**Kick-off memo: navigation and microwave ablation robot**

Radiologists destroy tumours with microwave antennas that they place by hand between CT scans. We will supply hospitals with a robot whose six-axis arm holds the antenna on a path planned from the CT images while the doctor pushes it in. Microwave generator and optical tracking camera belong to the system. We expect to sell 50 a year.

**Treatment**
- The tool flange carries 5 kg, reaches 800 mm from the arm's shoulder and returns within 0.2 mm. Its face is ISO 9409-1-50-4-M6.
- The patient's skin is about 1,000 mm above the floor.
- Antennas are 15 gauge. Once one is in, the arm must be able to leave without drawing it out.
- Two microwave channels give 100 W each at 2,450 MHz, with coolant for the antennas.
- The camera stands 1,950 mm above the floor and 800 mm out from the axis of its own support.
- The doctor needs a 27-inch planning screen with keyboard and a 24-inch therapy screen, both VESA 100.

**Moving and standing**
- The system is wheeled through doors 2,000 mm high.
- No unit that is moved by itself weighs over 200 kg, or takes up more than 1,150 x 800 mm at floor level with its wheels turned outward.
- Units stand on a 10° slope, and withstand a push of 150 N up to 1.5 m high in any working position.
- During treatment the arm's support must not rock on an uneven floor.

**Safety and supply**
- 220 V, 50 Hz, 1,660 W for the whole system; IEC 60601-1.
- The arm is IP54 and is wiped with disinfectant.
- An emergency stop removes power from motion and microwaves without software. The arm can still be taken off the patient when the mains fail.

**Cost**
- Parts and assembly stay under €60,000 a system, and dedicated tooling under €80,000 in all.

Division into units, processes and suppliers are open.

The designer's answer:

**1. Two loads set most sizes**
- Payload: the flange can stand 958 mm from the shoulder axis (decision 3), so 5 kg gives 5 x 9.81 x 0.958 = 47 N·m before the arm's own weight.
- Push: 150 N x 1.5 m = 225 N·m, which each unit's weight must resist.

**2. Two carts**
One cart would weigh well over the 200 kg allowed, and would tie the camera to the arm's side of the table. So a control cart carries arm, workstation and planning screen; a therapy cart carries generator, therapy screen and camera.

**3. Arm lengths**
The upper arm is 425 mm and the forearm 392 mm, 817 mm to the first wrist axis. Two offsets of 100 mm at right angles add 141 mm. The shoulder axis is 1,027 mm up, level with the skin, so full reach is usable across the patient.

**4. Strain wave joints in two sizes**
A planetary gear with 3 arc minutes of play would let the flange move 0.8 mm at 958 mm. Strain wave gears avoid that play. A 19-bit encoder on each output resolves 0.01 mm there. Three large joints (Ø118) and three small ones (Ø76) share their inner parts within each size, which serves the cost target.

| | Large | Small |
|---|---|---|
| Motor x ratio x efficiency | 1.6 x 101 x 0.7 = 113 N·m | 0.3 x 101 x 0.7 = 21 N·m |
| Joint rating / peak | 112 / 150 N·m | 10 / 28 N·m |
| Needed | about 107 N·m at full reach: 47 from the payload, 60 from the arm (estimate) | 6.9 N·m from 5 kg at 141 mm, about 9 with the wrist's weight |
| Brake at the output | 2 x 101 = 202 N·m | 0.35 x 101 = 35 N·m |

Crossed rollers in the gear unit carry the tilting load. One H6 bore in the housing centres both the gear and the disc that holds the motor's front bearing, each with a nominal 0.01 mm of play, so the wave generator runs true in its gear.

**5. Cast housings, tubular links**
Die-casting tools for three housings and the elbow would use up the tooling budget, and milling from solid wastes most of each block. Investment casting in aluminium A356 needs only wax tools. It asks for even walls (4 mm on the large barrel) and a riser on the thick places of large housing and elbow. Links are 6061-T6 tubes. At its turned end the 82 x 3 upper tube sees 150 N·m / 12,700 mm³ = 12 MPa, and the 70 x 2.5 forearm tube 150 N·m / 7,560 mm³ = 20 MPa, so stiffness governs.

**6. A guide that lets go sideways**
The doctor supplies the feed, so the guide has no drive. An acetal sleeve with a 1.9 mm bore sits in a seat that is open on one side. Backing its screw out one turn lets sleeve and antenna pass a 0.5 mm lip, and the arm withdraws. A closed bushing would have to be drawn off over the antenna. Four reflective balls on the guide show the camera where it is.

**7. A steel control cart on four feet**
A welded steel frame puts weight low down and gives the arm a base. With castors 240 mm from the cart's middle line and windows in the base plate, the arm stretched sideways with 5 kg would leave 176 N·m against a push of 225. So the castors stand at 280 mm, and the plate is whole, which adds 13 kg. Its 12 mm arm plate is faced after welding, which removes the distortion. Castors alone would let the cart rock, so four screw jacks lower feet by up to 45 mm; the floor is 30 mm away. Each stops at 300 N. Together that is 1,200 N, less than the cart's 1,700 N, so the braked castors stay down.

**8. A mast that sinks**
A fixed mast under a 2,000 mm door would bring the camera to 1,908 mm even with its boom fully raised. The Ø38 stainless mast therefore slides 350 mm into an extruded column. Its 90 N gas spring bears 8.4 kg (82 N). A 580 mm boom and a 365 mm lifting parallelogram carry the camera. Four 25 mm steel plates, 45 kg, lie low in the cart as ballast: three would leave only 231 N·m against the push's 225, and a wider base would take up more floor.

**9. Generator**
Two bought 100 W sources each have a fan and a closed tunnel of fins. Antenna sockets stand in the acrylic face, each with a 4 kV DC block behind it, so the antennas float from earth. Once three screws and the two plugs at its back are out, the unit lifts off its shelf forward.

**10. Power, stop, cables and hoses**
- Each cart has its own inlet and isolation transformer.
- Three stop buttons in series hold in a safety relay on each cart. Contacts cut arm, brake release, feet and microwave sources.
- A battery backup lets the arm withdraw when the mains fail. With everything dead, a held button releases the base brake from its own battery. Shoulder and elbow stay braked, so the arm swings aside without falling.
- The controllers let the arm move only while both microwave sources are off, so that the two never peak together. A silent generator counts as on, but as off while the battery backup reports that the mains have failed: the arm then draws nothing from them, and can withdraw. If only the therapy cart has lost its mains, switching off the control cart's inlet does the same.
- Before an antenna goes in, the arm controller closes all brakes while the motors still hold. They stay closed until the doctor confirms on the planning screen that the antenna has left the guide.
- Arm cables run loose through tubes inside the motor shafts, so they can twist; software limits the turns. The leads of camera and therapy screen run inside the column, those of the planning screen inside its post.
- The coolant bag hangs from a stainless hook behind the column, where it can't drip on the generator. Coolant hoses go straight from the two-channel pump to the antennas. A hook on the boom can carry the antenna leads.

**Making, at 50 systems a year**
- Flat steel, doors and panels: laser-cut, bent where needed, powder coated.
- Side shells and base covers: vacuum-formed ABS, with cheap tools.
- Deck, pedestal, joint caps and camera shells: PA12 printed from powder, without tools.
- Joint discs, cans and shafts: turned, with related seats finished in one set-up; flanges in two.
- Monitor links and knuckles: milled from block.
- Bought: gear units, motors, brakes, encoders, power supplies, microwave sources, pump, camera core, screens, castors and jacks.

**Assembly and service**
1. Fit castors, welded frame and feet to the control base.
2. Fit arm base, panels, shells and deck, then electrics and doors.
3. Build each joint on the bench. Tighten the gear screws while the motor turns slowly.
4. Join the arm, thread its cables, and close each cap with three screws. Add the planning screen and its tray.
5. Build the therapy base, column, ballast and box; add shelf and generator, then mast, screen and boom.
6. Calibrate guide and camera.

For service, each door slides back 10 mm after two screws, so that its studs leave their keyholes, and each driver board lies directly under its joint's cap.

**Check against the brief**
- 5 kg: not shown. With its centre at the flange face it takes about 107 of 112 N·m at the shoulder and 9 of 10 at the wrist; both margins are thin and rest on estimated weights. A centre 50 mm further out needs about 11 N·m at the wrist, and the guide as extra load 116 N·m at the shoulder: over the ratings, under the peaks. These need stronger shoulder and wrist drives, unless the 5 kg may include the guide and have its centre at the flange, which is still to be asked. Heating is to be tested.
- Reach: met, 958 mm. Return within 0.2 mm: to be tested.
- Skin height, tool face, screens and VESA mounts: met, with the shoulder axis 27 mm above the skin, four M6 on a 50 mm circle, and 27 and 24 inches on VESA 100.
- Leaving the antenna in place: met as to drawing it out, since it leaves sideways past a 0.5 mm lip. The arm is still braked then, so sleeve and antenna are moved about 11 mm aside by hand; the strain on tissue is to be tested.
- Microwaves: met only at the sources, by their ratings of 100 W. Coax and DC block leave the antennas less; the loss is to be tested, and calls for stronger sources unless the hospitals accept 100 W at the source, which they haven't yet said. The pump serves both channels, and the hook behind the column carries the coolant bag.
- Camera: met, up to 2,176 mm high and there still 947 mm from the mast.
- Door: met, 1,919 mm with mast down and boom level.
- Mass: met by estimate, 178 and 156 kg. The system is rated at their sum, 334 kg, which is to be checked by weighing.
- Floor: met, 1,010 x 790 and 890 x 680 mm.
- Push, therapy cart: met by estimate. With three ballast plates, 145 x 9.81 x 0.193 = 274 N·m, less the boom's overhang, would leave about 231 against 225. The fourth, 11 kg, gives 231 + 11 x 9.81 x 0.193 = 252 N·m, at 156 kg; to be tested.
- Push, control cart: met by estimate. With castors at 240 mm and windows in the base plate it would hold with the arm folded (269 N·m), but not with the arm stretched sideways: 213 N·m, or 176 with 5 kg. Castors 40 mm further out on each side and the whole plate's 13 kg give 176 + 170 x 9.81 x 0.04 + 13 x 9.81 x 0.248 = 274 N·m with 5 kg, at 178 kg and 790 mm wide; to be tested.
- 10° slope: to be tested.
- Rocking: to be tested on uneven floors.
- 1,660 W: not shown with losses. Full loads add up to about 1,690 W, so arm and both channels must not peak together. The arm moves only while the microwaves are off, which leaves 1,690 - 2 x 28 x 8 = 1,242 W, and 418 W for the losses; these are to be tested. With the microwaves on, the arm's share comes off instead, and that sum has yet to be worked out.
- IEC 60601-1 and IP54: to be tested, as is how the arm's paint, printed caps and seals bear disinfectant.
- Stop without software, and removal without mains: met by the circuit. Brakes need about 32 ms to close, in which the guide may sink up to 4 mm (estimate). That could tear tissue round an antenna, so the brakes close before one goes in and stay closed until it has left the guide. This rests on the doctor's confirmation: nothing senses the antenna. That hazard stays open until the guide gets a sensor that keeps the brakes closed; the model has none yet.
- Cost and tooling: not costed, so €60,000 a system and €80,000 for tools both stay open until suppliers have quoted. Shared joints, catalogue gears, wax tools and printed covers serve them.

I won't release the model below until both carts have stood the push and the brakes have held the guide with an antenna in it.

design.py (build123d, millimetres) builds the pieces and their assembly, and ends with product, the parts list, where each made piece names the folder of its shop programs. Part 1 of 6:

FILE: design.py
"""Navigation and microwave ablation robot: a control cart with a six-axis arm and needle guide, and a therapy cart with generator, mast and tracker."""

from collections import defaultdict
from functools import cache
from math import copysign, cos, degrees, hypot, radians, sin, sqrt, tan
from types import SimpleNamespace as Sizes

from build123d import *


# ---------------------------------------------------------------- fits and fasteners
PITCH = {3: 0.5, 4: 0.7, 5: 0.8, 6: 1.0, 8: 1.25, 12: 1.75, 16: 1.5}  # M16 is fine
CLEAR = {3: 3.4, 4: 4.5, 5: 5.5, 6: 6.6, 8: 9.0}
CAP_HEAD = {3: 5.5, 4: 7.0, 5: 8.5, 6: 10.0, 8: 13.0}  # ISO 4762
SUNK_HEAD = {3: 6.72, 4: 8.96}  # ISO 10642
PILOT_PLAY, RUN_PLAY, GLUE_PLAY, BEARING_PLAY, PRESS, PLASTIC_PRESS, GRIP = 0.04, 0.06, 0.06, 0.02, 0.03, 0.08, 0.04
CLOSE_PLAY, BEARING_PRESS, FREE_PLAY = 0.01, 0.02, 0.3  # of the seats that centre a wave generator in its gear, and of those that must not
TAPPING, TAPPING_PILOT = 4.2, 3.2  # screws for plastics
CLINCH_HOLE, CLINCH_D = {4: 5.4, 5: 6.4}, {4: 7.9, 5: 8.7}  # self-clinching nuts

# ---------------------------------------------------------------- the arm
ARM_X, ARM_MOUNT_Z, SHOULDER_RISE = 228, 864, 163
UPPER_ARM, FOREARM = 425, 392
UPPER_LEAN, FOREARM_DIP, WRIST_PITCH = 20, 16, 25
BEND_RISE, BEND_REACH, BEND_END_D, BEND_BORE, BEND_PILOT = 65, 86, 91, 70, 6  # the elbow bend
LONG_NECK = 78  # wrist 2
ARM_BASE_D, ARM_BASE_T, ARM_BOLT_CIRCLE, ARM_DOWEL = 151, 12, 132, 8
TOOL_FLANGE_L, TOOL_FACE_D, TOOL_CIRCLE, TOOL_RECESS, TOOL_SOCKET_AT = 52, 63, 50, 31.5, 24  # ISO 9409-1-50-4-M6
TOOL_RECESS_DEPTH, TOOL_FLANGE_ROOM, TOOL_SUPPLY = 6, 32, (25.4, 10)
TERMINATOR, TERMINATOR_X = (5, 12, 4), -18  # beside the tool supply
RATIO, JOINT_SPEED = 101, 180  # the flexspline stands, so a 100:1 set gives 101
POST_ANGLES = (60, 180, 300)  # cap screws and board standoffs
PLUG_ANGLE = Sizes(neck=0, axis=120, motor=240, brake=275, wrist=285, release=330, head=150)
WRIST_PLUG_R, ONWARD_PLUG = 38, (-2, 38)  # on the large board: the fused 48 V for the wrists, and the signals that go on
ODD_SCREW = 4  # one screw round each socket stands so many degrees off pitch, so that a joint fits one way only

# Two sizes of joint. z runs from the output face toward the cap, and the neck points along x.
LARGE = Sizes(
    name="Large", d=118, top=136, edge=10, rim=(126, 92), disc_d=76, neck_z=66, neck_x=72, neck_d=115, blend=7, band=11,
    socket=98, radial=(4, 10, 14), wall=4, window=(28, 84, 108), post_r=50.5, post_top=88, cap_seat=110,
    # the drive
    spigot_bore=85, seal_d=104, plate=8, out_d=85, out_screws=(4, 16, 77, 16), gear_d=110, gear=(21, 39), gear_screws=(4, 12, 102, 35), gear_start=15,
    spline_d=62, wave=(10, 22), adapter=44, hub_d=46, bearing=(25, 37, 7), ring_d=28.8, front_bearing=33, seat=48, ledge=58, can_d=92, stator_d=85,
    stack_from=47, stator_end=70, gap_d=52, rotor_bore=30, rear_bearing=76, can_end=86, brake=(70, 15, 3), standoff=(40, 22), encoder=(46, 32),
    shaft_bore=18.5, tube=(17, 15.2), tube_bearing=(23, 19, 4), tube_seal=(23, 3), board_d=88, board_bore=20, plug_r=30, lead=2.2, phase=2.2, lead_hole=6.5, rated=112, peak=150)
SMALL = Sizes(
    name="Small", d=76, top=105, edge=8, rim=(95, 77), disc_d=48, neck_z=48, neck_x=52, neck_d=73.5, blend=5, band=8,
    socket=62, radial=(3, 6, 10), wall=3.5, window=(20, 56, 72), post_r=31.2, post_top=73, cap_seat=95,
    # the drive
    spigot_bore=51, seal_d=65, plate=5, out_d=50, out_screws=(3, 8, 44, 10), gear_d=70, gear=(14, 28), gear_screws=(3, 8, 64, 25), gear_start=0,
    spline_d=35, wave=(7, 15), adapter=31, hub_d=30, bearing=(17, 26, 5), ring_d=19.9, front_bearing=23, seat=34, ledge=42, can_d=56, stator_d=50,
    stack_from=36, stator_end=52, gap_d=30, rotor_bore=22, rear_bearing=57, can_end=65, brake=(37, 12, 2.5), standoff=(22.5, 20), encoder=(30, 20),
    shaft_bore=11, tube=(10, 8.2), tube_bearing=(15, 11.8, 4), tube_seal=(14, 3), board_d=53, board_bore=12, plug_r=19, lead=3, phase=1, lead_hole=4.5, rated=10, peak=28)
JOINT = {"Large": LARGE, "Small": SMALL}
MOUTH, CAP_WALL, DISC_T, BOARD_T, CAST_R = 1, 2.5, 1, 1.6, 0.6
CAP_RIM, CAP_SEAL, CAP_GROOVE = (4, 3.5), (2, 3), 2.1  # width and height of a cap's rim and of its foam strip, which the groove's depth squeezes 30%
CAP_BOSS_DROP = 4  # the screws' bosses join the cap's wall down to so far below the seam's highest point
SEAL_SEAT, DIAPHRAGM_ROOM, TUBE_END = (2, 3.8), 0.5, 1.5  # the seal's step and depth; room behind the flexspline; the cable tube's end, under the board
UPPER_LINK = Sizes(tube=(82, 3), flange_d=118, pilot=98, circle=106.5, screws=10, collar=94)
FORE_LINK = Sizes(tube=(70, 2.5), flange_d=94, pilot=74, circle=84, screws=8, collar=76)
LINK_FLANGE_T, LINK_COLLAR_H, FORE_PLUG_T = 7, 22, 6
TRUED, LINK_PIN, LINK_PIN_Z, PLUG_PIN_Z, DOWEL, DOWEL_IN = 0.6, (4, 6), 15, 11, (3, 8), 4  # what is turned off a tube's ends; its spring pins; the small dowels

# The needle guide: distances from the tool flange, and in the guide arm's own frame
ADAPTER_T, NOSE_D, NOSE_L, HUB_D, HUB_FROM, HUB_TO, KNOB_AT = 11, 36, 50, 60, 22, 62, 42
GUIDE_T, GUIDE_RISE, GUIDE_ROOT, GUIDE_SCREWS = 14, 17, -6, (-6, 6)
GUIDE_STEM, GUIDE_TIP, GUIDE_DROP, NEEDLE_X = 72, 200, 44, 188
SLEEVE_D, NEEDLE_D, SLEEVE_LIP = 8, 1.9, 0.5  # for a 15-gauge antenna; the lip is one turn of the sleeve's screw
ADAPTER_SINK, HUB_SINK = 4, 4.5
FRAME_SCREWS, FRAME_T = (42, 62), 3
FRAME_DOWELS, GUIDE_DOWELS = (32, 70), (-4, 4)
MARKERS = [(30, 32), (48, -42), (108, -28), (118, 22)]  # unequal spacings of 40 and more

# ---------------------------------------------------------------- both bases
CASTOR_D, CASTOR_H, CASTOR_TRAIL, CASTOR_W, CASTOR_GAP = 125, 167, 32, 78, 32
BASE_T, FLOOR_T, COVER_T, SKIRT_Z, LEG_W, LEG_DROP, COVER_DRAFT = 15, 12, 3, 155, 54, 9, 3
FLOOR_Z = CASTOR_H + BASE_T
FLOOR_TOP = FLOOR_Z + FLOOR_T
COVER_TOP = FLOOR_TOP + COVER_T
BODY_Z = COVER_TOP + 1  # where the shells begin

# ---------------------------------------------------------------- control cart
CONTROL_CASTORS = [(-390, -280), (390, -280), (390, 280), (-390, 280)]  # so far out, it stands a push of 150 N at 1.5 m with the arm stretched sideways
CONTROL_TRAILS = (196, 338, 30, 150)
CAB_REAR, CAB_FRONT, CAB_HALF, CAB_TOP, CAB_SLOPE, CAB_NOSE_R, CAB_EDGE_R, SHELL_T = -335, 338, 150, 902, 3.5, 180, 25, 3
DOOR_FRONT, DOOR_TOP, DOOR_R, DOOR_T, DOOR_RETURN, SEAM = 266, 836, 110, 1.5, 78, 1.5
DOOR_SCREWS = [(88, 300), (88, 720)]
SLOT_ROWS, SLOT_X, SLOT_Z, SLOT_PITCH, SLOT_STEP, SLOT_SIZE = (425, 351, 286, 242, 204), -262, 259, 29.5, 25, (24, 6)
HOOD_HALF, HOOD_TOP, HOOD_FRONT, HOOD_R, HOOD_EDGE_R, HOOD_TIP = 128, 920, 360, 170, 16, 448
HOOD_SEAMS = (-238, 118, 775)  # x, x, z
PEDESTAL = [(66, 945), (80, 900), (88, 860), (92, 780)]  # radius, height
PEDESTAL_SCREWS, PEDESTAL_SCREW_Z, PEDESTAL_SEAT = (0, 60, 300), 915, 62  # sunk in the cone, they hold it to the arm's base: angles, height, radius of their seats
OVAL, OVAL_RIM, OVAL_Z, OVAL_DEPTH, OVAL_T = (228, 160), (254, 170), 620, 6, 3
HOOD_POSTS = {"rear deck": [(-262, -72), (-262, 72)], "deck": [(x, y) for x in (-190, 40) for y in (-80, 80)], "pedestal": [(150, -88), (150, 88)]}
NOSE_SCREWS, STRIP_Y, LIGHT_LEAD = [(-14, 555), (-14, 670)], 54, 36
DECK_BUTTONS = [(-205, 10), (-165, 10)]
SIDE_STOP, BUTTON_HOLE = (20, 836), 22.3  # on the left shell, under and outside the sweep of the shoulder
GUTTER, GUTTER_T, GUTTER_LIP, GUTTER_PLAY, SEAM_SEAL, SEAL_ROOM = (14, 7), 2.5, 2, 0.7, (8, 3), 2.1  # under each seam of the deck: its reach past the seam and its root; the foam strip in it is squeezed 30%
FRONT_VENT_Z = 335
# the frame
TUBE, TUBE_WALL, TUBE_R, TUBE_Y, TUBE_X = 40, 4, 6, 82, (-295, 255)
TOP_Z, TOP_T, SPINE_T, SPINE_HALF, HANDLE_PLATE_T = 768, 12, 5, 225, 6
PANEL_T, STANDOFF_L, CARRIER_T, STANDOFF_Z = 2, 40, 3, (250, 670)
PANEL_HALF = TUBE_Y + TUBE / 2 + PANEL_T
ARM_PLATE_D, ARM_PLATE_T, ARM_COLUMN = 160, 12, (102, 4)
DOOR_STUDS, STUD, STUD_SLIDE, STUD_FLASH = [(258, 330), (258, 600), (0, 790)], (8, 15, 2), 10, 1.5  # a stud's neck, head and head thickness; how far a door slides to lock; room for the weld
CONTROL_COVER_SCREWS = [(x, y) for x in (-275, 275) for y in (-132, 132)]
FEET, FOOT_D, FOOT_CLEAR, FOOT_GUIDE_D, FOOT_BOLT_R, FOOT_STROKE, PAD_T = [(x, y) for x in (-195, 195) for y in (-110, 110)], 80, 30, 68, 26.5, 45, 4
HAND_DRIVE, HAND_DRIVE_ANGLE, JACK_TURNS = (14, 54, 4), 30, (300, 0, 180, 120)  # boss, reach, hexagon; each jack is turned so that its hand drive looks at a slot of the door's lowest row
HANDLE_Z, HANDLE_BAR, HANDLE_R, REAR_HANDLE, PUSH_HANDLE = 858, (12, 36), (36, 4), (172, 112), (340, 62)  # handles: width between the legs' middles, reach
HANGER, HANGER_T, HANGER_AT, HOOK_T, HOOK_AT = (100, 118, 157), 2, (-20, 538), 3, (-68, 435)
# Each foot switch's 3 m lead hangs in a hank, on the cable hook or round the hanger: its turns, and one half of a turn from the top down
HOOK_HANK = 6, [(0, 35), (17, 24), (24, -40), (22, -128), (0, -152)]
HANGER_HANK, HANK_PITCH = (5, [(0, 162), (45, 156), (54, 80), (57, -3), (0, -14)]), 5.5
FAN, FAN_HOLES, FAN_Z, STOP_AT, INLET_AT, PANEL_EARTH_AT, INLET_HOLE, PORTS_AT = 120, 105, (325, 455), (48, 735), (-30, 232), (-30, 257), (48, 28), [(22, 232), (52, 232)]
REAR_PARTS = {"Power switch": (-42, 735), "Reset button": (3, 735), "Release button": (48, 680), "Network socket": (48, 630), "USB socket": (48, 585)}
KEY_AT, KEY_OUT = (65, 430), 15  # the key for the jacks' hand drives
# bought units: length, height, depth, screws; and their places on the spine (x, z, side)
UNITS = {"Workstation": (260, 240, 115, 4), "Battery backup": (130, 220, 110, 4), "Arm controller": (250, 150, 100, 4), "Drive supply": (230, 105, 58, 2),
         "Logic supply": (150, 95, 38, 2), "Safety relay": (45, 95, 70, 2), "Generator supply": (230, 105, 58, 2), "Release battery": (80, 60, 45, 2)}
ON_SPINE = {"Workstation": (-80, 620, -1), "Battery backup": (90, 330, -1), "Arm controller": (-75, 655, 1), "Drive supply": (-70, 520, 1), "Logic supply": (-60, 400, 1), "Safety relay": (140, 530, 1),
            "Release battery": (-80, 255, 1)}
SPINE_WINDOWS = [(-180, 480, 30, 720), (40, 225, 140, 425), (-125, 400, 0, 455), (95, 600, 190, 740)]  # behind the units
TRANSFORMER, TRANSFORMER_AT, EARTH_AT, SPINE_HOLES = (180, 88), (-80, 305), (-150, 215), [(-190, 440), (100, 462)]
CART_BOARD, CART_BOARD_AT, BOARD_INSET, BOARD_STANDOFF = (130, 90), (143, 680), 5, 10
CART_PLUGS = [("foot 4", "foot 3", "foot 2", "foot 1", "stop", "supply"), ("light", "buttons", "pedal", "enable", "fans", "monitor", "bus")]  # along the lower edge and the upper one
PLUG_INSET, PLUG_ROW, LUG_REACH, SPINE_HOLE, ARM_LEAD_AT = 19, 38, 16, 30, (ARM_X, 22)

# The monitor arm
POST_AT, POST_TUBE, POST_TOP, POST_LEAD = (-278, 0), (30, 3), 1330, 24  # a video plug passes
CLAMP_REACH, CLAMP_ANGLE, CLAMP_Z, LINK_Z, LINK_H, LINK_BAR = 52, 240, 1180, 1158, 54, 24
INNER_LINK, INNER_ANGLE, OUTER_LINK, OUTER_ANGLE, LINK_NOSE = 180, 230, 116, 315, 27
SCREEN_ANGLE, SCREEN_TILT, MONITOR_STEM = 336, 10, 142
CONTROL_MONITOR, THERAPY_MONITOR, MONITOR_T, MONITOR_BULGE, VESA = (650, 396), (560, 360), 22, 24, 100  # VESA 100
HANGER_BAR, TRAY, TRAY_Z, TRAY_FROM, TRAY_BLOCK = (46, 10), (250, 450, 4), 1072, 118, 30
TRAY_SEAT = (175, 235)
TRAY_SCREWS = [(x, y) for x in TRAY_SEAT for y in (-13, 13)]

# Hand pivots
EYE_D, EYE_H, BUSH, BUSH_FLANGE, JOURNAL, PIN_HEAD, PIN_THREAD, PIN_BORE = 42, 46, (20, 24, 12), (29, 1.5), 41.6, (28, 4.4), (16, 11), 8
WAVE_T, SHIM_T = 6.5, 0.5  # the spring is squeezed 1.7 and is 1.5 from solid; the shim under it is chosen from 0.2 to 1, to set the friction and to take up wear
STOP_R, STOP_W, STOP_ARC, STOP_H, STOP_POCKET, STOP_DEPTH, STOP_PLAY = 17, 4, 25, 14.5, 7, 6.5, 0.4  # a curved key in the eye runs in a slot of the seat
PIN_PILOT, SEAT_THREAD, SEAT_DEPTH, PIN_RELIEF = 18, 32, 38, (3, 13.8)
STEM_BORE, STEM_LEAD, TONGUE_FROM, TONGUE_END = 58, (12, 51), 36, 12  # the lead's hole, and its height
STEM_D, TONGUE, EAR_REACH, EAR_T, EAR_R, TILT_STOP_R, TILT_STOP_D, WASHER_T = 26, 16, 34, 3, 17, 11.5, 3, 1.6
DISC_SPRING, DISC_STACK = 1.2, 2.2  # fitted heights of one, and of two nested
MONITOR_TILTS, TRACKER_TILTS = (-26, 4), (-15, 75)  # nose down is positive

# ---------------------------------------------------------------- therapy cart, about its own middle
THERAPY_AT = (432, 1352)
THERAPY_CASTORS = [(-225, -330), (225, -330), (225, 330), (-225, 330)]  # with castors trailed inward and the boom out to the side, it stands a push of 150 N at 1.5 m
THERAPY_TRAILS = (242, 295, 285, 285)
BOX_HALF, BOX_FRONT, BOX_REAR, BOX_TOP, BOX_R, BOX_T, BOX_VENT_Z = 190, -245, 88, 558, 25, 1.5, 378
BOX_TOP_T, BAND_T, LID_T, LID_R = 2, 10, 10, 4
BOX_SCREWS = [(x, z) for x in (-148, 148) for z in (260, 500)]
CHASSIS_HALF, CHASSIS_T, CHASSIS_R, CHASSIS_SCREWS = 160, 3, 7, [(x, y) for x in (-140, 140) for y in (-200, 50)]
THERAPY_COVER_SCREWS = [(x, y) for x in (-174, 174) for y in (-205, 40)]
COLUMN_Y, COLUMN, COLUMN_R, COLUMN_WALL, COLUMN_TOP, COLUMN_PORTS = 220, (114, 74), 10, (5, 8), 1560, [(x, y) for x in (-45, 45) for y in (-25, 25)]
COLUMN_LEADS, LEAD_HOLE = (275, 1120, 1460), 25  # heights of the cable holes
PUSH_Z, PUSH_PLATE = 1029, (364, 50, 8)  # the push handle stands on a plate behind the column
BAG_HOOK_Z, BAG_HOOK = 1450, (8, 45, 15)  # the coolant bag's hook, behind the column: width, reach and lip of its arm
COLLAR, COLLAR_R, COLLAR_WALL, COLLAR_TOP, COLLAR_CAP_H, COLLAR_HANGER_Z = (160, 120), 14, 4, 640, 62, 380
CAP_T, CAP_BOSS, MAST_TUBE, COLUMN_GROOVE = 12, (52, 67), (38, 3), (5, 1.5)
# The mast sinks into the column, so that the cart passes a door of 2000. A gas spring bears its weight, and a hand screw clamps it.
MAST_STROKE, MAST_BUSH, MAST_SCREW_Z, SHOE_Z, SHOE, SHOE_FLOOR, SHOE_PIN, SHOE_LEAD = 350, (44, 25, 3), 28, 1385, (73.2, 57.2, 50), 15, (6, 55, 33), (6, 12.5)
SHOE_FLUTES, SHOE_FLUTE_R, SHOE_FLUTE_DEPTH = 51, 10, 2  # two in each wide face, so far apart, pass the tips of the screws in the column's walls
MAST_SPRING_Z, SPRING_ACCESS = 600, 15  # the gas spring's lower eye, and the hole in the collar for its screw
GEN_HALF, GEN_Z, GEN_H, GEN_R, GEN_REAR, GEN_FRONT, GEN_SLANT, GEN_T, FACE_T, BEZEL_T = 220, 930, 225, 30, 165, -258, 10, 1.5, 4, 3  # the face is one plane
SHELF_T, SHELF_SCREWS, SHELF_BOLTS = 8, [(-110, -150), (110, -150), (0, 110)], [(x, z) for x in (-25, 25) for z in (965, 1045)]
CASE_SCREWS = [(x, y) for x in (-165, 165) for y in (-170, 110)]
LOOP = Sizes(d=16, half=125, y=-215, drop=46, reach=88, r=28)
SOURCE, SOURCE_HOLES, SOURCES_AT, GEN_BOARD, GEN_BOARD_AT = (120, 170, 126), (80, 110), [(-100, 51), (100, 51)], (170, 90), (0, -160)
# Air comes in through shelf and floor. Each source's fan draws it through that source's tunnel of fins, and blows it out at the back.
GEN_FAN_Z, GEN_SLOT, GEN_SLOT_PITCH, GEN_INLET = 1001, 7, 10, (22, -105, -40)  # the inlet: slots, from, to
GEN_SOCKETS, GEN_STOP_AT, GEN_RESET_AT = [(-100, 1120), (-134, 1120)], (-178, 1100), (-185, 1052)  # supply and link
GEN_PLUGS = [("keys", None, "probe 1", "probe 2", "probe 3", "probe 4", None, "display"), ("fan", "source 1", "link", "supply", "source 2", "pump")]  # along the front edge and the rear one
BOARD_REST = (8, -28, (18, 1.5))  # diameter, place from the board's middle, and adhesive foot: an insulating post behind the needles' plugs
# on the generator's face: across, up from its lower edge
KNOBS, START_AT, PUMP_AT, BARS, DISPLAY = [(-166, 188), (-166, 147)], (-196, 167), (148, 155), (57, 93), (-20, 165, 190, 80)
PORTS, PROBES, SOCKET_V = (-155, -58), (-88, 7, 40, 72), 75
FACE_THREAD, FACE_FLAT, NUT_ROOM, SOCKET_WINDOW = 9, 1, 12, (-173, 87, 34)  # what is on the face is nutted to the acrylic alone, in D holes; the chassis keeps 5 from every socket's nut
PORT_STUB, DC_BLOCK = (12, 24, 8), (22, 50)  # thread, its end behind the front, its length
THERAPY_SCREEN_Z, THERAPY_VESA_UP, BRACKET_REACH, BRACKET_T = 1422, 25, 114, 12
BOOM_Z, SLEEVE_H, BOOM_SEAT, BOOM_TUBE, BOOM_L, BOOM_ANGLE, BOOM_HOOK_AT = 2214, 112, (46, 52), (30, 42, 2.5, 10), 580, 230, 190
KNUCKLE_H, LUG_W, LUG_SLOT, LUG_AT, LIFT_PITCH, LIFT_L, LIFT_RISE, LIFT_ANGLE, LIFT_RANGE, LIFT_PIN = 96, 24.4, 10, 34, 30, 365, 24, 322, (0, 35), 8
LIFT_STOP = (12, 4)  # radius, pin
TRACKER_STEM, TRACKER_ANGLE, TRACKER_TILT = 108, 313, 55
TRACKER_ROWS = [(0, -55, 50, 52), (60, -54, 50, 52), (120, -48, 49, 50), (180, -38, 47, 47), (230, -26, 45, 43), (262, -15, 42, 39), (282, -5, 38, 33), (292, 4, 32, 24), (295.5, 11, 26, 14)]  # y, back, front, half height
TRACKER_SPLIT, VISOR_FROM, LENS_Y, TRACKER_PLATE, TRACKER_SCREWS = 20, 175, 245, (110, 76, 14), [(y, z) for y in (-42, 42) for z in (-14, 14)]
VISOR_R, FACE_PANEL = 80, (310, 120, 24, 0.8)  # the visors' round inner ends; the sunk oval on the face: length, height, its middle above the axis, depth
GRIP_ROD, GRIP_RUN, GRIP_L, GRIP_SEAT = 10, 48, 165, 45
TRACKER_PLUG, WINDOW, WINDOW_X = 16, (54, 30.6, 3), 35  # the network plug goes in from behind; the windows over the infrared emitters round each lens


# ================================================================ sketches and holes
def polar(r, angle):
    return r * cos(radians(angle)), r * sin(radians(angle))


def outline(points):
    """A face through (x, y) corners; a third number rounds a corner, or chamfers it if negative."""
    corners, edges = [], []
    for before, at, after in zip(points[-1:] + points[:-1], points, points[1:] + points[:1]):
        p, size = Vector(*at[:2]), at[2] if len(at) > 2 else 0
        a, b = (Vector(*before[:2]) - p).normalized(), (Vector(*after[:2]) - p).normalized()
        half_angle = radians(a.get_angle(b)) / 2
        back = size / tan(half_angle) if size > 0 else -size
        crown = p + (a + b).normalized() * (size / sin(half_angle) - size) if size > 0 else None
        corners.append((p + a * back, crown, p + b * back))
    for (start, crown, end), (following, _, _) in zip(corners, corners[1:] + corners[:1]):
        if (end - start).length > 1e-6:
            edges.append(Edge.make_line(start, end) if crown is None else Edge.make_three_point_arc(start, crown, end))
        if (following - end).length > 1e-6:
            edges.append(Edge.make_line(end, following))
    face = Face(Wire(edges))
    return face if face.normal_at().Z > 0 else -face


def inset(points, by, closed=True):
    """The corners moved to the left of their way by a distance, with the radii that follow."""
    moved = []
    for k, at in enumerate(points):
        p = Vector(*at[:2])
        a = (p - Vector(*points[k - 1][:2])).normalized() if closed or k else None
        b = (Vector(*points[(k + 1) % len(points)][:2]) - p).normalized() if closed or k < len(points) - 1 else a
        a = b if a is None else a
        q = p + Vector(-a.Y - b.Y, a.X + b.X) * (by / (1 + a.dot(b)))
        moved.append((q.X, q.Y, max(at[2] - copysign(1, a.cross(b).Z) * by, 0) if len(at) > 2 and at[2] else 0))
    return moved


def strip(points, t):
    """The section of bent sheet: one face runs through the points, and the metal lies to its left."""
    return outline(points + inset(points, t, closed=False)[::-1])


def rounded(x0, y0, x1, y1, r=0):
    return [(x0, y0, r), (x1, y0, r), (x1, y1, r), (x0, y1, r)]


def centred(size, r, at=(0, 0)):
    return rounded(at[0] - size[0] / 2, at[1] - size[1] / 2, at[0] + size[0] / 2, at[1] + size[1] / 2, r)


def half(points):
    """The half section (radius, z) of a turned piece."""
    return Plane.XZ * outline(points)


def slab(points, z0, z1, plane=Plane.XY, mode=Mode.ADD):
    """Extrudes an outline or face that lies on the plane from z0 to z1 along its normal."""
    face = outline(points) if isinstance(points, list) else points
    extrude(plane.offset(z0) * face, z1 - z0, dir=plane.z_dir, mode=mode)


def ring(outer, inner, z0, z1, edge=0, mode=Mode.ADD):
    revolve(half([(inner / 2, z0), (outer / 2, z0, edge), (outer / 2, z1, edge), (inner / 2, z1)]), Axis.Z, mode=mode)


def bore(points):
    """Cuts a round hole of that half section at each active location, against its z."""
    add(Solid.revolve(half([(0, points[0][1]), *points]), 360, Axis.Z), mode=Mode.SUBTRACT)


def drill_point(d, depth):
    return [(d / 2, -depth), (0, -depth - d / 2 / tan(radians(59)))]


def drilled(d, depth, blind=False):
    bore([(d / 2, 0), *(drill_point(d, depth) if blind else [(d / 2, -depth), (0, -depth)])])


def tapped(d, depth):
    """A blind thread, over a pilot hole that is three pitches deeper."""
    core = round(d - PITCH[d], 1)
    bore([(d / 2, 0), (d / 2, -depth), (core / 2, -depth), *drill_point(core, depth + 3 * PITCH[d])])


def reamed(d, depth):
    bore([(d / 2, 0), (d / 2, -depth), (d / 2 - 0.1, -depth), *drill_point(d - 0.2, depth + 0.55)])


def countersunk(d, depth):
    head = SUNK_HEAD[d] / 2
    bore([(head + 0.2, 0.2), (CLEAR[d] / 2, CLEAR[d] / 2 - head), (CLEAR[d] / 2, -depth), (0, -depth)])


def counterbored(d, depth, sink):
    head = CAP_HEAD[d] / 2 + 0.5
    bore([(head, 0), (head, -sink), (CLEAR[d] / 2, -sink), (CLEAR[d] / 2, -depth), (0, -depth)])


def facing(at, normal):
    """A place whose z points along the normal."""
    return Location(Plane(at, z_dir=normal))


def circle_of(d, count, z, normal=1, start=0):
    return [facing((*polar(d / 2, start + 360 * k / count), z), (0, 0, normal)) for k in range(count)]


def radially(d, angles, z):
    return [facing((*polar(d / 2, a), z), (*polar(1, a), 0)) for a in angles]


def on_z(points, z, normal=1):
    return [facing((x, y, z), (0, 0, normal)) for x, y in points]


def on_y(points, y, normal=1):
    return [facing((x, y, z), (0, normal, 0)) for x, z in points]


def on_x(points, x, normal=1):
    return [facing((x, y, z), (normal, 0, 0)) for y, z in points]


def square_of(side, x=0, y=0, other=None):
    return [(x + i * side / 2, y + k * (other or side) / 2) for i in (-1, 1) for k in (-1, 1)]


def rose(inner, outer, rings, per_ring, d0, d1):
    """The round vent: staggered rings of holes that grow finer outward, as (x, y, d)."""
    return [(*polar(inner + (outer - inner) * k / (rings - 1), 360 * (i + k / 2) / per_ring), round(2 * (d0 + (d1 - d0) * k / (rings - 1))) / 2) for k in range(rings) for i in range(per_ring)]


def vent(holes, plane, depth):
    add([Solid.make_cylinder(d / 2, 2 * depth, plane.shift_origin(plane.from_local_coords((x, y))).offset(-depth)) for x, y, d in holes], mode=Mode.SUBTRACT)


def arc_slot(r, middle, reach, width):
    with BuildSketch() as slot:
        with BuildLine(mode=Mode.PRIVATE) as way:
            CenterArc((0, 0), r, middle - reach, 2 * reach)
        SlotArc(way.edges()[0], width)
    return slot.sketch.face()


def stop_slot(r, middle, reach, pin):
    """The arc in which a stop pin travels that many degrees either way."""
    return arc_slot(r, middle, reach - degrees(STOP_PLAY / 2 / r), pin + STOP_PLAY)


def dumbbell(length, d0, d1, waist, blend):
    """Two bosses on the x axis, joined by a bar."""
    with BuildSketch() as plan:
        Circle(d0 / 2)
        with Locations((length, 0)):
            Circle(d1 / 2)
        Rectangle(length, waist, align=(Align.MIN, Align.CENTER))
        fillet([v for v in plan.vertices() if abs(abs(v.Y) - waist / 2) < 1e-6], blend)
    return plan.sketch.face()


SIDE = Plane.XZ  # x along, z up; its normal is -y
END = Plane.YZ  # y along, z up; its normal is +x


# ================================================================ standard parts
@cache
def make_cap_screw(d, length):
    """ISO 4762"""
    with BuildPart() as screw:
        revolve(half([(0, -length), (d / 2, -length, -0.1 * d), (d / 2, 0), (CAP_HEAD[d] / 2, 0), (CAP_HEAD[d] / 2, d, -0.08 * d), (0, d)]), Axis.Z)
        with BuildSketch(Plane.XY.offset(d)):
            RegularPolygon(0.4 * d, 6, major_radius=False)
        extrude(amount=-0.55 * d, mode=Mode.SUBTRACT)
    return screw.part


@cache
def make_sunk_screw(d, length):
    """ISO 10642"""
    with BuildPart() as screw:
        revolve(half([(0, -length), (d / 2, -length, -0.1 * d), (d / 2, (d - SUNK_HEAD[d]) / 2), (SUNK_HEAD[d] / 2, 0), (0, 0)]), Axis.Z)
    return screw.part


@cache
def make_button_screw(d, length):
    """ISO 7380"""
    with BuildPart() as screw:
        revolve(half([(0, -length), (d / 2, -length, -0.1 * d), (d / 2, 0), (0.95 * d, 0), (0.95 * d, 0.55 * d, 0.45 * d), (0, 0.55 * d)]), Axis.Z)
    return screw.part


@cache
def make_tapping_screw(length):
    with BuildPart() as screw:
        revolve(half([(0, -length), (TAPPING / 2, -length, -1), (TAPPING / 2, 0), (4, 0), (4, 3, 1.5), (0, 3)]), Axis.Z)
    return screw.part


@cache
def make_pin(d, length, start=0):
    """ISO 2338 and ISO 8734 dowels, ISO 8752 spring pins and ISO 4026 set screws"""
    with BuildPart() as pin:
        ring(d, 0, start, start + length, -min(0.1 * d, 0.07 * length))
    return pin.part


@cache
def make_washer(outer, inner, t):
    with BuildPart() as washer:
        ring(outer, inner, 0, t)
    return washer.part


@cache
def make_lock_nut():
    """ISO 7040 M8"""
    with BuildPart() as nut:
        with BuildSketch():
            RegularPolygon(6.5, 6, major_radius=False)
        extrude(amount=6.8)
        ring(12.2, 0, 6.8, 9.2)
        Hole(4)
    return nut.part


@cache
def make_clinch_nut(d):
    with BuildPart() as nut:
        ring(CLINCH_D[d], d, 0, 2)
        ring(CLINCH_HOLE[d], d, -0.9, 0)
    return nut.part


@cache
def make_standoff(d, length):
    """Hexagon, male to female"""
    with BuildPart() as standoff:
        with BuildSketch():
            RegularPolygon(d - 0.5, 6, major_radius=False)
        extrude(amount=length)
        ring(d, 0, -2 * d - 1, 0)
        with Locations((0, 0, length)):
            drilled(d, 2.5 * d)
    return standoff.part


@cache
def make_thumb_screw(d, length, head):
    """DIN 464, fluted"""
    with BuildPart() as screw:
        revolve(half([(0, -length), (d / 2, -length, -0.1 * d), (d / 2, 0), (d, 0), (d, d), (head / 2, d, -0.5), (head / 2, 2.4 * d, -0.15 * d), (0, 2.4 * d)]), Axis.Z)
        with Locations(*circle_of(1.2 * head, 6, 2.4 * d)):
            drilled(0.36 * head, 1.4 * d)
    return screw.part


# ================================================================ the arm
def neck_frame(j, reach):
    return Location(Plane((reach, 0, j.neck_z), x_dir=(0, 0, 1), z_dir=(1, 0, 0)))


def radial_angles(j):
    return [360 * (k + 0.5) / j.radial[1] + ODD_SCREW * (k == 0) for k in range(j.radial[1])]


def radial_screws(j):
    """Round a socket whose mouth is at z = 0."""
    return radially(j.neck_d - 0.2, radial_angles(j), -j.band / 2)


def link_screws(link, z, normal=1):
    return circle_of(link.circle, link.screws, z, normal)


def link_dowel(link, z):
    return circle_of(link.circle, 1, z, 1, 180 + 90 / link.screws)[0]


def link_pin(link, z):
    """On the outside of a flange's collar, or of the bare tube if z is beyond it."""
    rise = (LINK_COLLAR_H - z) / (LINK_COLLAR_H - LINK_FLANGE_T)
    return radially(link.tube[0] + (3 + (link.collar - link.tube[0] - 3) * rise if rise > 0 else 0), [180], z)[0]


def gear_screws(j, z, normal=1):
    return circle_of(j.gear_screws[2], j.gear_screws[1], z, normal, j.gear_start)


def lead_r(j):
    return (j.stator_d - j.lead_hole) / 2 - 1.7


def lead_exit(j, z):
    """The phase leads leave through the can's end, inside its pilot."""
    return on_z([polar(lead_r(j), PLUG_ANGLE.motor)], z)[0]


def rim_plane(j):
    """The slanted seam between housing and cap."""
    return Plane((0, 0, sum(j.rim) / 2), z_dir=(j.rim[1] - j.rim[0], 0, j.d))


def board_z(j):
    return j.can_end + j.brake[2] + j.standoff[1]


def at_posts(r, z):
    return on_z([polar(r, a) for a in POST_ANGLES], z)


@cache
def housing_skin(size, reach):
    j = JOINT[size]
    with BuildPart() as skin:
        Cylinder(j.d / 2, 4 * j.top)
        with Locations(neck_frame(j, 0)):
            Cylinder(j.neck_d / 2, 2 * reach, align=(Align.CENTER, Align.CENTER, Align.MIN))
        fillet([e for e in skin.edges() if e.geom_type not in (GeomType.LINE, GeomType.CIRCLE)], j.blend)
        slab(rounded(-j.d, MOUTH, reach - j.band, 2 * j.top), -j.d, j.d, SIDE, Mode.INTERSECT)
        split(bisect_by=rim_plane(j), keep=Keep.BOTTOM)
        with Locations(neck_frame(j, reach)):
            Cylinder(j.neck_d / 2, j.band, align=(Align.CENTER, Align.CENTER, Align.MAX))
    return skin.part


@cache
def rear_room(size):
    """The room behind the ledge, between the three ribs for the cap screws."""
    j = JOINT[size]
    with BuildPart() as room:
        ring(j.d - 2 * j.wall, 0, j.ledge, 2 * j.top)
        with BuildSketch():
            with PolarLocations(j.d / 2, 3, POST_ANGLES[0]):
                RectangleRounded(j.d - j.can_d - 0.6, 9, 2.5)
        extrude(amount=j.post_top, mode=Mode.SUBTRACT)
        fillet([e for e in room.edges().filter_by(Axis.Z) if e.length < j.post_top], CAST_R + 0.4)
        fillet(room.edges().group_by(Axis.Z)[0], CAST_R)
    return room.part


@cache
def neck_room(size, reach, stock=0):
    """The hollow of the neck, with the window through which the cable leaves the barrel."""
    j = JOINT[size]
    width, low, high = j.window
    with BuildPart() as room:
        with Locations(neck_frame(j, 0.35 * j.d)):
            Cylinder(j.socket / 2 - 1.5, reach + stock - 0.35 * j.d, align=(Align.CENTER, Align.CENTER, Align.MIN))
        ring(j.d, 0, 0, j.top, mode=Mode.SUBTRACT)
        fillet([e for e in room.edges() if e.geom_type not in (GeomType.LINE, GeomType.CIRCLE)], CAST_R)
        slab(rounded(-width / 2, low, width / 2, high, 5), j.d / 2 - j.wall - 4, j.d / 2 + 1, END)
    return room.part


@cache
def make_housing(size, reach):
    j = JOINT[size]
    with BuildPart() as housing:
        add(housing_skin(size, reach))
        ring(j.gear_d, 0, 0, j.seat, mode=Mode.SUBTRACT)  # pilots the gear unit by its rim
        ring(j.gear_d + SEAL_SEAT[0], 0, 0, MOUTH + SEAL_SEAT[1], mode=Mode.SUBTRACT)
        ring(j.can_d, 0, j.seat, j.ledge + 0.3, mode=Mode.SUBTRACT)
        add([rear_room(size), neck_room(size, reach)], mode=Mode.SUBTRACT)
        with Locations(neck_frame(j, reach)):
            drilled(j.socket, j.band + 0.5)
        with Locations(*[neck_frame(j, reach) * at for at in radial_screws(j)]):
            countersunk(j.radial[0], (j.neck_d - j.socket) / 2 + 1)
        if j is LARGE:
            with Locations(*[neck_frame(j, reach) * at for at in link_screws(UPPER_LINK, 0)]):
                tapped(4, 10)
            with Locations(neck_frame(j, reach) * link_dowel(UPPER_LINK, 0)):
                reamed(DOWEL[0], DOWEL_IN)
        with Locations(*gear_screws(j, j.seat, -1)):
            tapped(j.gear_screws[0], j.ledge - j.seat + 1)
        with Locations(*at_posts(j.post_r, j.post_top)):
            tapped(3, 9)
    return housing.part


def rim_ring(j, width, low, high):
    """A ring along the middle of a cap's rim, between two heights over the seam."""
    middle = j.d - CAP_RIM[0]
    with BuildPart(mode=Mode.PRIVATE) as rim:
        ring(middle + width, middle - width, 0, j.top)
        split(bisect_by=rim_plane(j).offset(low), keep=Keep.TOP)
        split(bisect_by=rim_plane(j).offset(high), keep=Keep.BOTTOM)
    return rim.part


@cache
def make_cap(size):
    j = JOINT[size]
    r, inner = j.d / 2, j.d / 2 - CAP_WALL
    with BuildPart() as cap:
        revolve(half([(0, j.top - 0.8), (j.disc_d / 2 + 0.3, j.top - 0.8), (j.disc_d / 2 + 0.3, j.top), (r, j.top, j.edge), (r, 0), (inner, 0), (inner, j.top - CAP_WALL, j.edge - CAP_WALL), (0, j.top - CAP_WALL)]), Axis.Z)
        split(bisect_by=rim_plane(j), keep=Keep.TOP)
        with BuildPart():
            add(rim_ring(j, CAP_RIM[0], 0, CAP_RIM[1]))
            ring(j.d - CAP_WALL, 0, 0, j.top, mode=Mode.INTERSECT)
        with Locations(*at_posts(j.post_r, j.post_top)):
            add(Solid.make_cylinder(r - j.wall - j.post_r - 0.3, j.cap_seat - j.post_top))
        with BuildPart():
            with Locations(*at_posts(j.post_r, j.cap_seat - 3)):
                Cylinder(4.6, j.top - j.cap_seat + 3, align=(Align.CENTER, Align.CENTER, Align.MIN))
            revolve(half([(0, 0), (r - j.wall - 0.15, 0), (r - j.wall - 0.15, j.rim[0] - CAP_BOSS_DROP), (r - 1, j.rim[0] - CAP_BOSS_DROP), (r - 1, j.rim[0] + 0.2), (r - j.edge / 2, j.top - 2), (0, j.top - 2)]), Axis.Z, mode=Mode.INTERSECT)
        with Locations(*at_posts(j.post_r, j.top)):
            counterbored(3, j.top - j.post_top, j.top - j.cap_seat)
        add(rim_ring(j, CAP_SEAL[0], 0, CAP_GROOVE), mode=Mode.SUBTRACT)
    return cap.part


@cache
def make_cap_seal(size):
    """At its free height, midway between the housing's rim and the floor of the cap's groove."""
    return rim_ring(JOINT[size], CAP_SEAL[0], (CAP_GROOVE - CAP_SEAL[1]) / 2, (CAP_GROOVE + CAP_SEAL[1]) / 2)


@cache
def make_cap_disc(size):
    with BuildPart() as disc:
        ring(JOINT[size].disc_d, 0, 0, DISC_T)
    return disc.part


@cache
def make_output_flange(size):
    """Screwed to the rigid ring; its spigot carries the next link."""
    j = JOINT[size]
    d, count, circle, _ = j.out_screws
    spigot, seat, lip, end = (j.socket - PILOT_PLAY) / 2, j.tube[0] / 2, j.plate + 2.5, 0.5 - j.band
    with BuildPart() as flange:
        revolve(half([(j.tube[1] / 2, 0, -0.5), (j.spigot_bore / 2, 0), (j.spigot_bore / 2, end), (spigot, end, -0.6), (spigot, 0), (j.seal_d / 2, 0, -0.5), (j.seal_d / 2, lip, -0.5),
                      (j.out_d / 2, lip, -0.5), (j.out_d / 2, j.plate), (seat, j.plate, -0.3), (seat, 1.2), (j.tube[1] / 2, 1.2)]), Axis.Z)
        with Locations(*circle_of(circle, count, 0, -1)):
            drilled(CLEAR[d], j.plate)
        with Locations(*radially(j.socket, radial_angles(j), -j.band / 2)):
            drilled(j.radial[0], (j.socket - j.spigot_bore) / 2 + 0.3)
    return flange.part


@cache
def make_cable_tube(size):
    """Guards the cable inside the motor shaft, and turns the output encoder's ring. It is ground for the seal at its front and the bearing at its rear."""
    j = JOINT[size]
    outer, inner, end = (j.tube[0] - BEARING_PLAY) / 2, j.tube[1] / 2, board_z(j) - TUBE_END
    with BuildPart() as tube:
        revolve(half([(inner, 1.2), (outer, 1.2, -0.3), (outer, end, -0.3), (inner, end)]), Axis.Z)
    return tube.part


@cache
def adapter_blank(size):
    j = JOINT[size]
    back, seat, nose, rim = j.gear[1], (j.bearing[1] - BEARING_PRESS) / 2, j.front_bearing - 2, (j.gear_d - CLOSE_PLAY) / 2
    inner = seat - 1.6
    with BuildPart() as disc:
        revolve(half([(inner, nose), (j.hub_d / 2, nose, -0.5), (j.hub_d / 2, back), (rim, back), (rim, j.adapter, -0.4),
                      ((j.stator_d - CLOSE_PLAY) / 2, j.adapter), ((j.stator_d - CLOSE_PLAY) / 2, j.adapter + 2, -0.4), (j.stator_d / 2 - 3, j.adapter + 2), (j.stator_d / 2 - 3, j.adapter - 1),
                      (seat, j.adapter - 1, -0.4), (seat, j.front_bearing), (inner, j.front_bearing)]), Axis.Z)
    return disc.part


def diaphragm(j):
    """The outer and inner diameter of the room in which the flexspline's diaphragm rocks."""
    return j.out_d + 3, j.spline_d - 4


@cache
def make_adapter_disc(size):
    """Closes the motor can and holds the front bearing. It bears on the flexspline's rim only, and is piloted beside it in the same bore of the housing.
    Rim, bearing seat and spigot are finished in one chucking; the disc is warmed to go over the bearing."""
    j = JOINT[size]
    with BuildPart() as disc:
        add(adapter_blank(size))
        ring(*diaphragm(j), j.gear[1], j.gear[1] + DIAPHRAGM_ROOM, mode=Mode.SUBTRACT)
        with Locations(*gear_screws(j, j.adapter)):
            drilled(CLEAR[j.gear_screws[0]], j.adapter - j.gear[1])
    return disc.part


@cache
def make_motor_can(size):
    """Holds the stator and the rear bearing; brake and board stand on its end. The adapter disc centres it, and the housing leaves it free."""
    j = JOINT[size]
    pilot, seat, floor = (j.can_d - FREE_PLAY) / 2, (j.bearing[1] + BEARING_PLAY) / 2, j.rear_bearing + j.bearing[2] + 1
    with BuildPart() as can:
        revolve(half([(j.stator_d / 2, j.adapter, -0.4), (j.gear_d / 2 - 0.2, j.adapter), (j.gear_d / 2 - 0.2, j.seat, -0.4), (pilot, j.seat), (pilot, j.ledge), (pilot - 0.3, j.ledge + 1.5), (pilot - 0.3, j.can_end, -0.6),
                      (seat - 1.6, j.can_end), (seat - 1.6, floor), (seat, floor), (seat, j.rear_bearing, -0.4), (j.stator_d / 2 - 1.5, j.rear_bearing), (j.stator_d / 2 - 1.5, j.stator_end), (j.stator_d / 2, j.stator_end)]), Axis.Z)
        with Locations(*gear_screws(j, j.seat)):
            drilled(CLEAR[j.gear_screws[0]], j.seat - j.adapter)
        with Locations(*at_posts(j.standoff[0], j.can_end)):
            tapped(3, 5.2)
        with Locations(lead_exit(j, j.can_end)):
            drilled(j.lead_hole, j.can_end - j.rear_bearing)
    return can.part


def ring_z(j):
    """Where the motor's encoder ring sits; the output's is 4 further on."""
    return j.can_end + j.brake[1] + 1


@cache
def make_motor_shaft(size):
    """Its bore holds the cable tube's seal at the front, and that tube's bearing at the rear."""
    j = JOINT[size]
    journal, shoulder, seat, collar = j.bearing[0] / 2, j.ring_d / 2 - 0.2, (j.rotor_bore - GLUE_PLAY) / 2, j.rotor_bore / 2 + 1.5
    start, front, end, inner = j.wave[0], j.front_bearing + j.bearing[2], ring_z(j) + 3, j.shaft_bore / 2
    (seal, seal_t), race, race_t = j.tube_seal, j.tube_bearing[0] + BEARING_PLAY, j.tube_bearing[2]
    with BuildPart() as shaft:
        revolve(half([(seal / 2, start, -0.3), (journal, start, -0.3), (journal, front), (shoulder, front), (shoulder, j.stack_from - 3), (collar, j.stack_from - 3), (collar, j.stack_from), (seat, j.stack_from),
                      (seat, j.stator_end, -0.3), (shoulder, j.stator_end), (shoulder, j.rear_bearing), (journal, j.rear_bearing), (journal, end, -0.3),
                      (race / 2, end, -0.3), (race / 2, end - race_t), (race / 2 - 0.8, end - race_t), (race / 2 - 0.8, end - race_t - 0.5), (inner, end - race_t - 0.5), (inner, start + seal_t), (seal / 2, start + seal_t)]), Axis.Z)
    return shaft.part


@cache
def make_wave_spacer(size):
    """The wave generator is pressed up to it, and it to the front bearing."""
    j = JOINT[size]
    with BuildPart() as spacer:
        ring(j.ring_d - 0.4, j.bearing[0] + 0.1, j.wave[1], j.front_bearing, -0.3)
    return spacer.part


@cache
def make_tube_seal(size):
    """Keeps the gear's grease out of the motor shaft, and so off brake and encoders."""
    j = JOINT[size]
    outer, inner, t = j.tube_seal[0] / 2 + 0.02, (j.tube[0] - BEARING_PLAY) / 2, j.tube_seal[1]
    with BuildPart() as seal:
        revolve(half([(inner + 0.4, t), (outer, t), (outer, 0), (outer - 0.6, 0), (outer - 0.6, t - 1), (inner + 0.8, t - 1), (inner + 0.6, 0.4), (inner, 0.4), (inner, 1.2)]), Axis.Z)
    return seal.part

@cache
def make_output_ring(size):
    """The bought absolute ring on its hub, whose lip stops on the cable tube's end."""
    j = JOINT[size]
    low, end, seat, outer = ring_z(j) + 4, board_z(j) - TUBE_END, j.tube[0] / 2, j.encoder[1] / 2
    with BuildPart() as part:
        revolve(half([(seat, low), (outer, low), (outer, low + 2.5), (seat + 1, low + 2.5), (seat + 1, end + 1, 0.4), (j.tube[1] / 2, end + 1, 0.5), (j.tube[1] / 2, end), (seat, end)]), Axis.Z)
    return part.part


@cache
def make_flexspline(size):
    """Of the bought gear unit: the hat-shaped flexspline with the outer ring of the crossed roller bearing. The hole circles are the catalogue's"""
    j = JOINT[size]
    cup, (front, back), race = j.spline_d / 2, j.gear, j.out_d / 2 + 0.03
    middle, rim = (front + back - 5) / 2, (j.gear_d - CLOSE_PLAY) / 2
    with BuildPart() as part:
        revolve(half([(cup, j.wave[0]), (cup + 0.7, j.wave[0]), (cup + 0.7, back - 2), (race, back - 2), (race, middle + 3), (race + 3, middle), (race, middle - 3), (race, front),
                      (rim, front, -0.3), (rim, back), (cup, back)]), Axis.Z)
        with Locations(*gear_screws(j, back)):
            drilled(CLEAR[j.gear_screws[0]], back - front)
    return part.part


@cache
def make_rigid_ring(size):
    """Of the bought gear unit: the circular spline with the inner ring and the rollers."""
    j = JOINT[size]
    d, count, circle, _ = j.out_screws
    inner, race, middle = j.spline_d / 2 + 0.75, (j.out_d - PILOT_PLAY) / 2, (sum(j.gear) - 5) / 2
    with BuildPart() as part:
        revolve(half([(inner, j.plate), (race, j.plate, -0.4), (race, middle - 3), (race + 3, middle), (race, middle + 3), (race, j.gear[1] - 3), (inner, j.gear[1] - 3)]), Axis.Z)
        with Locations(*circle_of(circle, count, j.plate, -1)):
            drilled(d, 2.5 * d)
    return part.part


@cache
def make_stator(size):
    j = JOINT[size]
    outer, inner, start, end = (j.stator_d - GLUE_PLAY) / 2, j.gap_d / 2 + 0.5, j.stack_from, j.stator_end
    with BuildPart() as stator:
        revolve(half([(inner, start), (inner + 2, start), (inner + 2, start - 3, 1), (outer - 4, start - 3, 1), (outer - 4, start), (outer, start), (outer, end, -0.4),
                      (outer - 3, end), (outer - 3, end + 3, 1), (inner + 2, end + 3, 1), (inner + 2, end), (inner, end)]), Axis.Z)
    return stator.part


@cache
def make_brake(size):
    """Coil, springs and armature of the bought brake."""
    j = JOINT[size]
    (d, length, flange), hub, edge = j.brake, j.bearing[0] / 2 + 3.2, j.standoff[0] + 4
    with BuildPart() as brake:
        revolve(half([(hub, 0), (d / 2, 0), (d / 2, length, -0.5), (hub, length), (hub, flange + 2.1), (d / 2 - 2, flange + 2.1), (d / 2 - 2, flange - 0.1), (hub, flange - 0.1)]), Axis.Z)
        for angle in POST_ANGLES:
            slab(Rot(0, 0, angle) * outline([(d / 2 - 1.5, -4), (edge, -4, 3), (edge, 4, 3), (d / 2 - 1.5, 4)]), 0, flange)
        with Locations(*at_posts(j.standoff[0], flange)):
            drilled(CLEAR[3], flange)
    return brake.part


@cache
def make_brake_disc(size):
    """Its hub is pressed up to the rear bearing, and is the shoulder of the motor's encoder ring."""
    j = JOINT[size]
    (d, length, flange), shaft, nose, start = j.brake, j.bearing[0] / 2, j.ring_d / 2 - 0.2, j.rear_bearing + j.bearing[2] - j.can_end
    with BuildPart() as disc:
        revolve(half([(shaft - PRESS / 2, start), (nose, start), (nose, 0.5), (shaft + 3, 0.5), (shaft + 3, flange), (d / 2 - 2.5, flange), (d / 2 - 2.5, flange + 2), (shaft + 3, flange + 2),
                      (shaft + 3, length + 1), (shaft - PRESS / 2, length + 1)]), Axis.Z)
    return disc.part


@cache
def make_read_head(size):
    """Hangs under the board and reads both encoder rings."""
    j = JOINT[size]
    outer, inner, low = j.encoder[0] / 2, j.encoder[1] / 2, ring_z(j) + 3.5
    with BuildPart() as head:
        slab([(inner + 0.5, low), (outer, low), (outer, board_z(j)), (inner - 2.5, board_z(j)), (inner - 2.5, low + 3.5), (inner + 0.5, low + 3.5)], -4, 4, SIDE)
    return head.part


@cache
def make_lip_seal(size):
    j = JOINT[size]
    outer, inner = (j.gear_d + SEAL_SEAT[0]) / 2 + 0.02, j.seal_d / 2
    with BuildPart() as seal:
        revolve(half([(inner + 0.4, 0), (outer, 0), (outer, 3.5), (outer - 1, 3.5), (outer - 1, 1), (inner + 1, 1), (inner + 0.8, 3), (inner, 3), (inner, 2)]), Axis.Z)
    return seal.part


@cache
def make_driver_board(size):
    j = JOINT[size]
    with BuildPart() as board:
        ring(j.board_d, j.board_bore, 0, BOARD_T)
        with Locations(*at_posts(j.standoff[0], BOARD_T)):
            drilled(3.2, BOARD_T)
    return board.part


BASE_H = SHOULDER_RISE - LARGE.neck_z


@cache
def make_arm_base():
    j, foot = LARGE, ARM_BASE_T - BASE_H
    with BuildPart() as base:
        revolve(half([(j.socket / 2, 0, -0.5), (j.neck_d / 2, 0, -0.4), (j.neck_d / 2, foot, 1), (ARM_BASE_D / 2, foot, -1), (ARM_BASE_D / 2, -BASE_H, -0.5), (j.socket / 2 - 1, -BASE_H),
                      (j.socket / 2 - 1, -j.band - 0.5), (j.socket / 2, -j.band - 0.5)]), Axis.Z)
        with Locations(*radial_screws(j)):
            countersunk(4, 10)
        with Locations(*circle_of(ARM_BOLT_CIRCLE, 4, foot, 1, 45)):
            drilled(CLEAR[8], ARM_BASE_T)
        with Locations(*circle_of(ARM_BOLT_CIRCLE, 2, foot, 1, 90)):
            drilled(ARM_DOWEL + 0.1, ARM_BASE_T)
        with Locations(*radially(j.neck_d, PEDESTAL_SCREWS, PEDESTAL_SCREW_Z - ARM_MOUNT_Z - BASE_H)):
            drilled(3, 11)
    return base.part


def link_flange(link):
    tube, wall = link.tube
    seat, inner, pilot = (tube - TRUED) / 2 + 0.05, min(tube / 2 - wall, link.pilot / 2 - 3), (link.pilot - PILOT_PLAY) / 2
    with BuildPart() as flange:
        revolve(half([(inner, -5), (pilot, -5, -0.6), (pilot, 0), (link.flange_d / 2, 0, -0.4), (link.flange_d / 2, LINK_FLANGE_T, -1.5), (link.collar / 2, LINK_FLANGE_T), (tube / 2 + 1.5, LINK_COLLAR_H),
                      (seat, LINK_COLLAR_H, -0.4), (seat, 0), (inner, 0)]), Axis.Z)
        with Locations(*link_screws(link, LINK_FLANGE_T)):
            drilled(CLEAR[4], LINK_FLANGE_T)
        with Locations(link_dowel(link, LINK_FLANGE_T)):
            drilled(DOWEL[0] + BEARING_PLAY, LINK_FLANGE_T)
        with Locations(link_pin(link, LINK_PIN_Z) * Pos(0, 0, 1)):
            drilled(LINK_PIN[0], LINK_PIN[1] + 1)
    return flange.part


@cache
def make_upper_flange():
    return link_flange(UPPER_LINK)


@cache
def make_forearm_flange():
    return link_flange(FORE_LINK)


UPPER_TUBE_L = UPPER_ARM - 2 * LARGE.neck_x
FORE_TUBE_L = FOREARM - BEND_REACH - SMALL.neck_x - FORE_PLUG_T


def link_tube(link, length, plugged=False):
    """Drawn tube. Its ends are turned true, or bored for a plug, and drilled for the pins that clock them."""
    outer, inner, trued, end = link.tube[0] / 2, link.tube[0] / 2 - link.tube[1], (link.tube[0] - TRUED) / 2, LINK_COLLAR_H + 0.3
    far = [(outer, length, -0.5), (inner + TRUED / 2, length, -0.3), (inner + TRUED / 2, length - end), (inner, length - end)] if plugged else [(outer, length - end), (trued, length - end), (trued, length, -0.5), (inner, length)]
    with BuildPart() as part:
        revolve(half([(inner, 0), (trued, 0, -0.5), (trued, end), (outer, end), *far]), Axis.Z)
        with Locations(*[radially(link.tube[0], [180], z)[0] for z in (LINK_PIN_Z, length - (PLUG_PIN_Z if plugged else LINK_PIN_Z))]):
            drilled(LINK_PIN[0], LINK_PIN[1])
    return part.part


@cache
def make_upper_tube():
    return link_tube(UPPER_LINK, UPPER_TUBE_L)


@cache
def make_forearm_tube():
    return link_tube(FORE_LINK, FORE_TUBE_L, plugged=True)


@cache
def make_forearm_plug():
    """Bonded and pinned into the forearm tube; its spigot sits in the neck of wrist 1."""
    j, plug = SMALL, (FORE_LINK.tube[0] + TRUED) / 2 - FORE_LINK.tube[1] - 0.05
    spigot, end = (j.socket - PILOT_PLAY) / 2, 0.5 - j.band
    with BuildPart() as part:
        revolve(half([(j.spigot_bore / 2, end), (spigot, end, -0.6), (spigot, 0), (j.neck_d / 2, 0), (j.neck_d / 2, FORE_PLUG_T, -1), (plug, FORE_PLUG_T), (plug, FORE_PLUG_T + 22, -0.8),
                      (plug - 3, FORE_PLUG_T + 22), (plug - 3, FORE_PLUG_T), (j.spigot_bore / 2, FORE_PLUG_T - 3)]), Axis.Z)
        with Locations(*radially(j.socket, radial_angles(j), -j.band / 2)):
            drilled(3, 6)
        with Locations(*radially(2 * plug, [0], FORE_PLUG_T + PLUG_PIN_Z)):
            drilled(LINK_PIN[0], LINK_PIN[1])
    return part.part


BEND_END = Location(Plane((BEND_REACH, 0, -BEND_RISE), x_dir=(0, 0, 1), z_dir=(1, 0, 0)))


@cache
def bend_skin():
    """A quarter turn that narrows from the elbow's output to the forearm."""
    band, r0, r1 = LARGE.band, LARGE.neck_d / 2, BEND_END_D / 2
    with BuildPart() as skin:
        sections = []
        for k in range(7):
            c, s = polar(1, 15 * k)
            throat, back = (Vector(side * r0 * c + (BEND_REACH - band) * (1 - c), 0, -band - (BEND_RISE - band - side * r1) * s) for side in (1, -1))
            across = Plane((throat + back) / 2, x_dir=throat - back, z_dir=(throat - back).cross(Vector(0, 1, 0)))
            sections.append(across * Face(Wire.make_circle((throat - back).length / 2)))
        loft(sections)
        ring(LARGE.neck_d, 0, -band, 0)
        with Locations(BEND_END):
            Cylinder(BEND_END_D / 2, band, align=(Align.CENTER, Align.CENTER, Align.MAX))
    return skin.part


@cache
def bend_rooms(stock=0):
    """The two hollows of the elbow bend, each open toward its own end."""
    with BuildPart() as deep:
        loft([Pos(x, 0, z) * Face(Wire.make_circle(d / 2)) for x, z, d in ((0, stock, 96), (0, -26, 96), (1, -42, 93), (6, -56, 82), (14, -70, 65), (22, -82, 47), (30, -92, 28))], ruled=True)
    with BuildPart() as across:
        loft([BEND_END * Pos(rise, 0, z) * Face(Wire.make_circle(d / 2)) for rise, z, d in ((0, stock, BEND_BORE), (0, -40, BEND_BORE), (1, -58, 66), (4, -72, 58))], ruled=True)
    return deep.part, across.part


@cache
def make_elbow_bend():
    with BuildPart() as bend:
        add(bend_skin())
        add(bend_rooms(2), mode=Mode.SUBTRACT)
        drilled(LARGE.socket, LARGE.band + 0.5)
        with Locations(*radial_screws(LARGE)):
            countersunk(4, 9.5)
        with Locations(BEND_END):
            drilled(FORE_LINK.pilot, BEND_PILOT)
        with Locations(*[BEND_END * at for at in link_screws(FORE_LINK, 0)]):
            tapped(4, 10)
        with Locations(BEND_END * link_dowel(FORE_LINK, 0)):
            reamed(DOWEL[0], DOWEL_IN)
    return bend.part
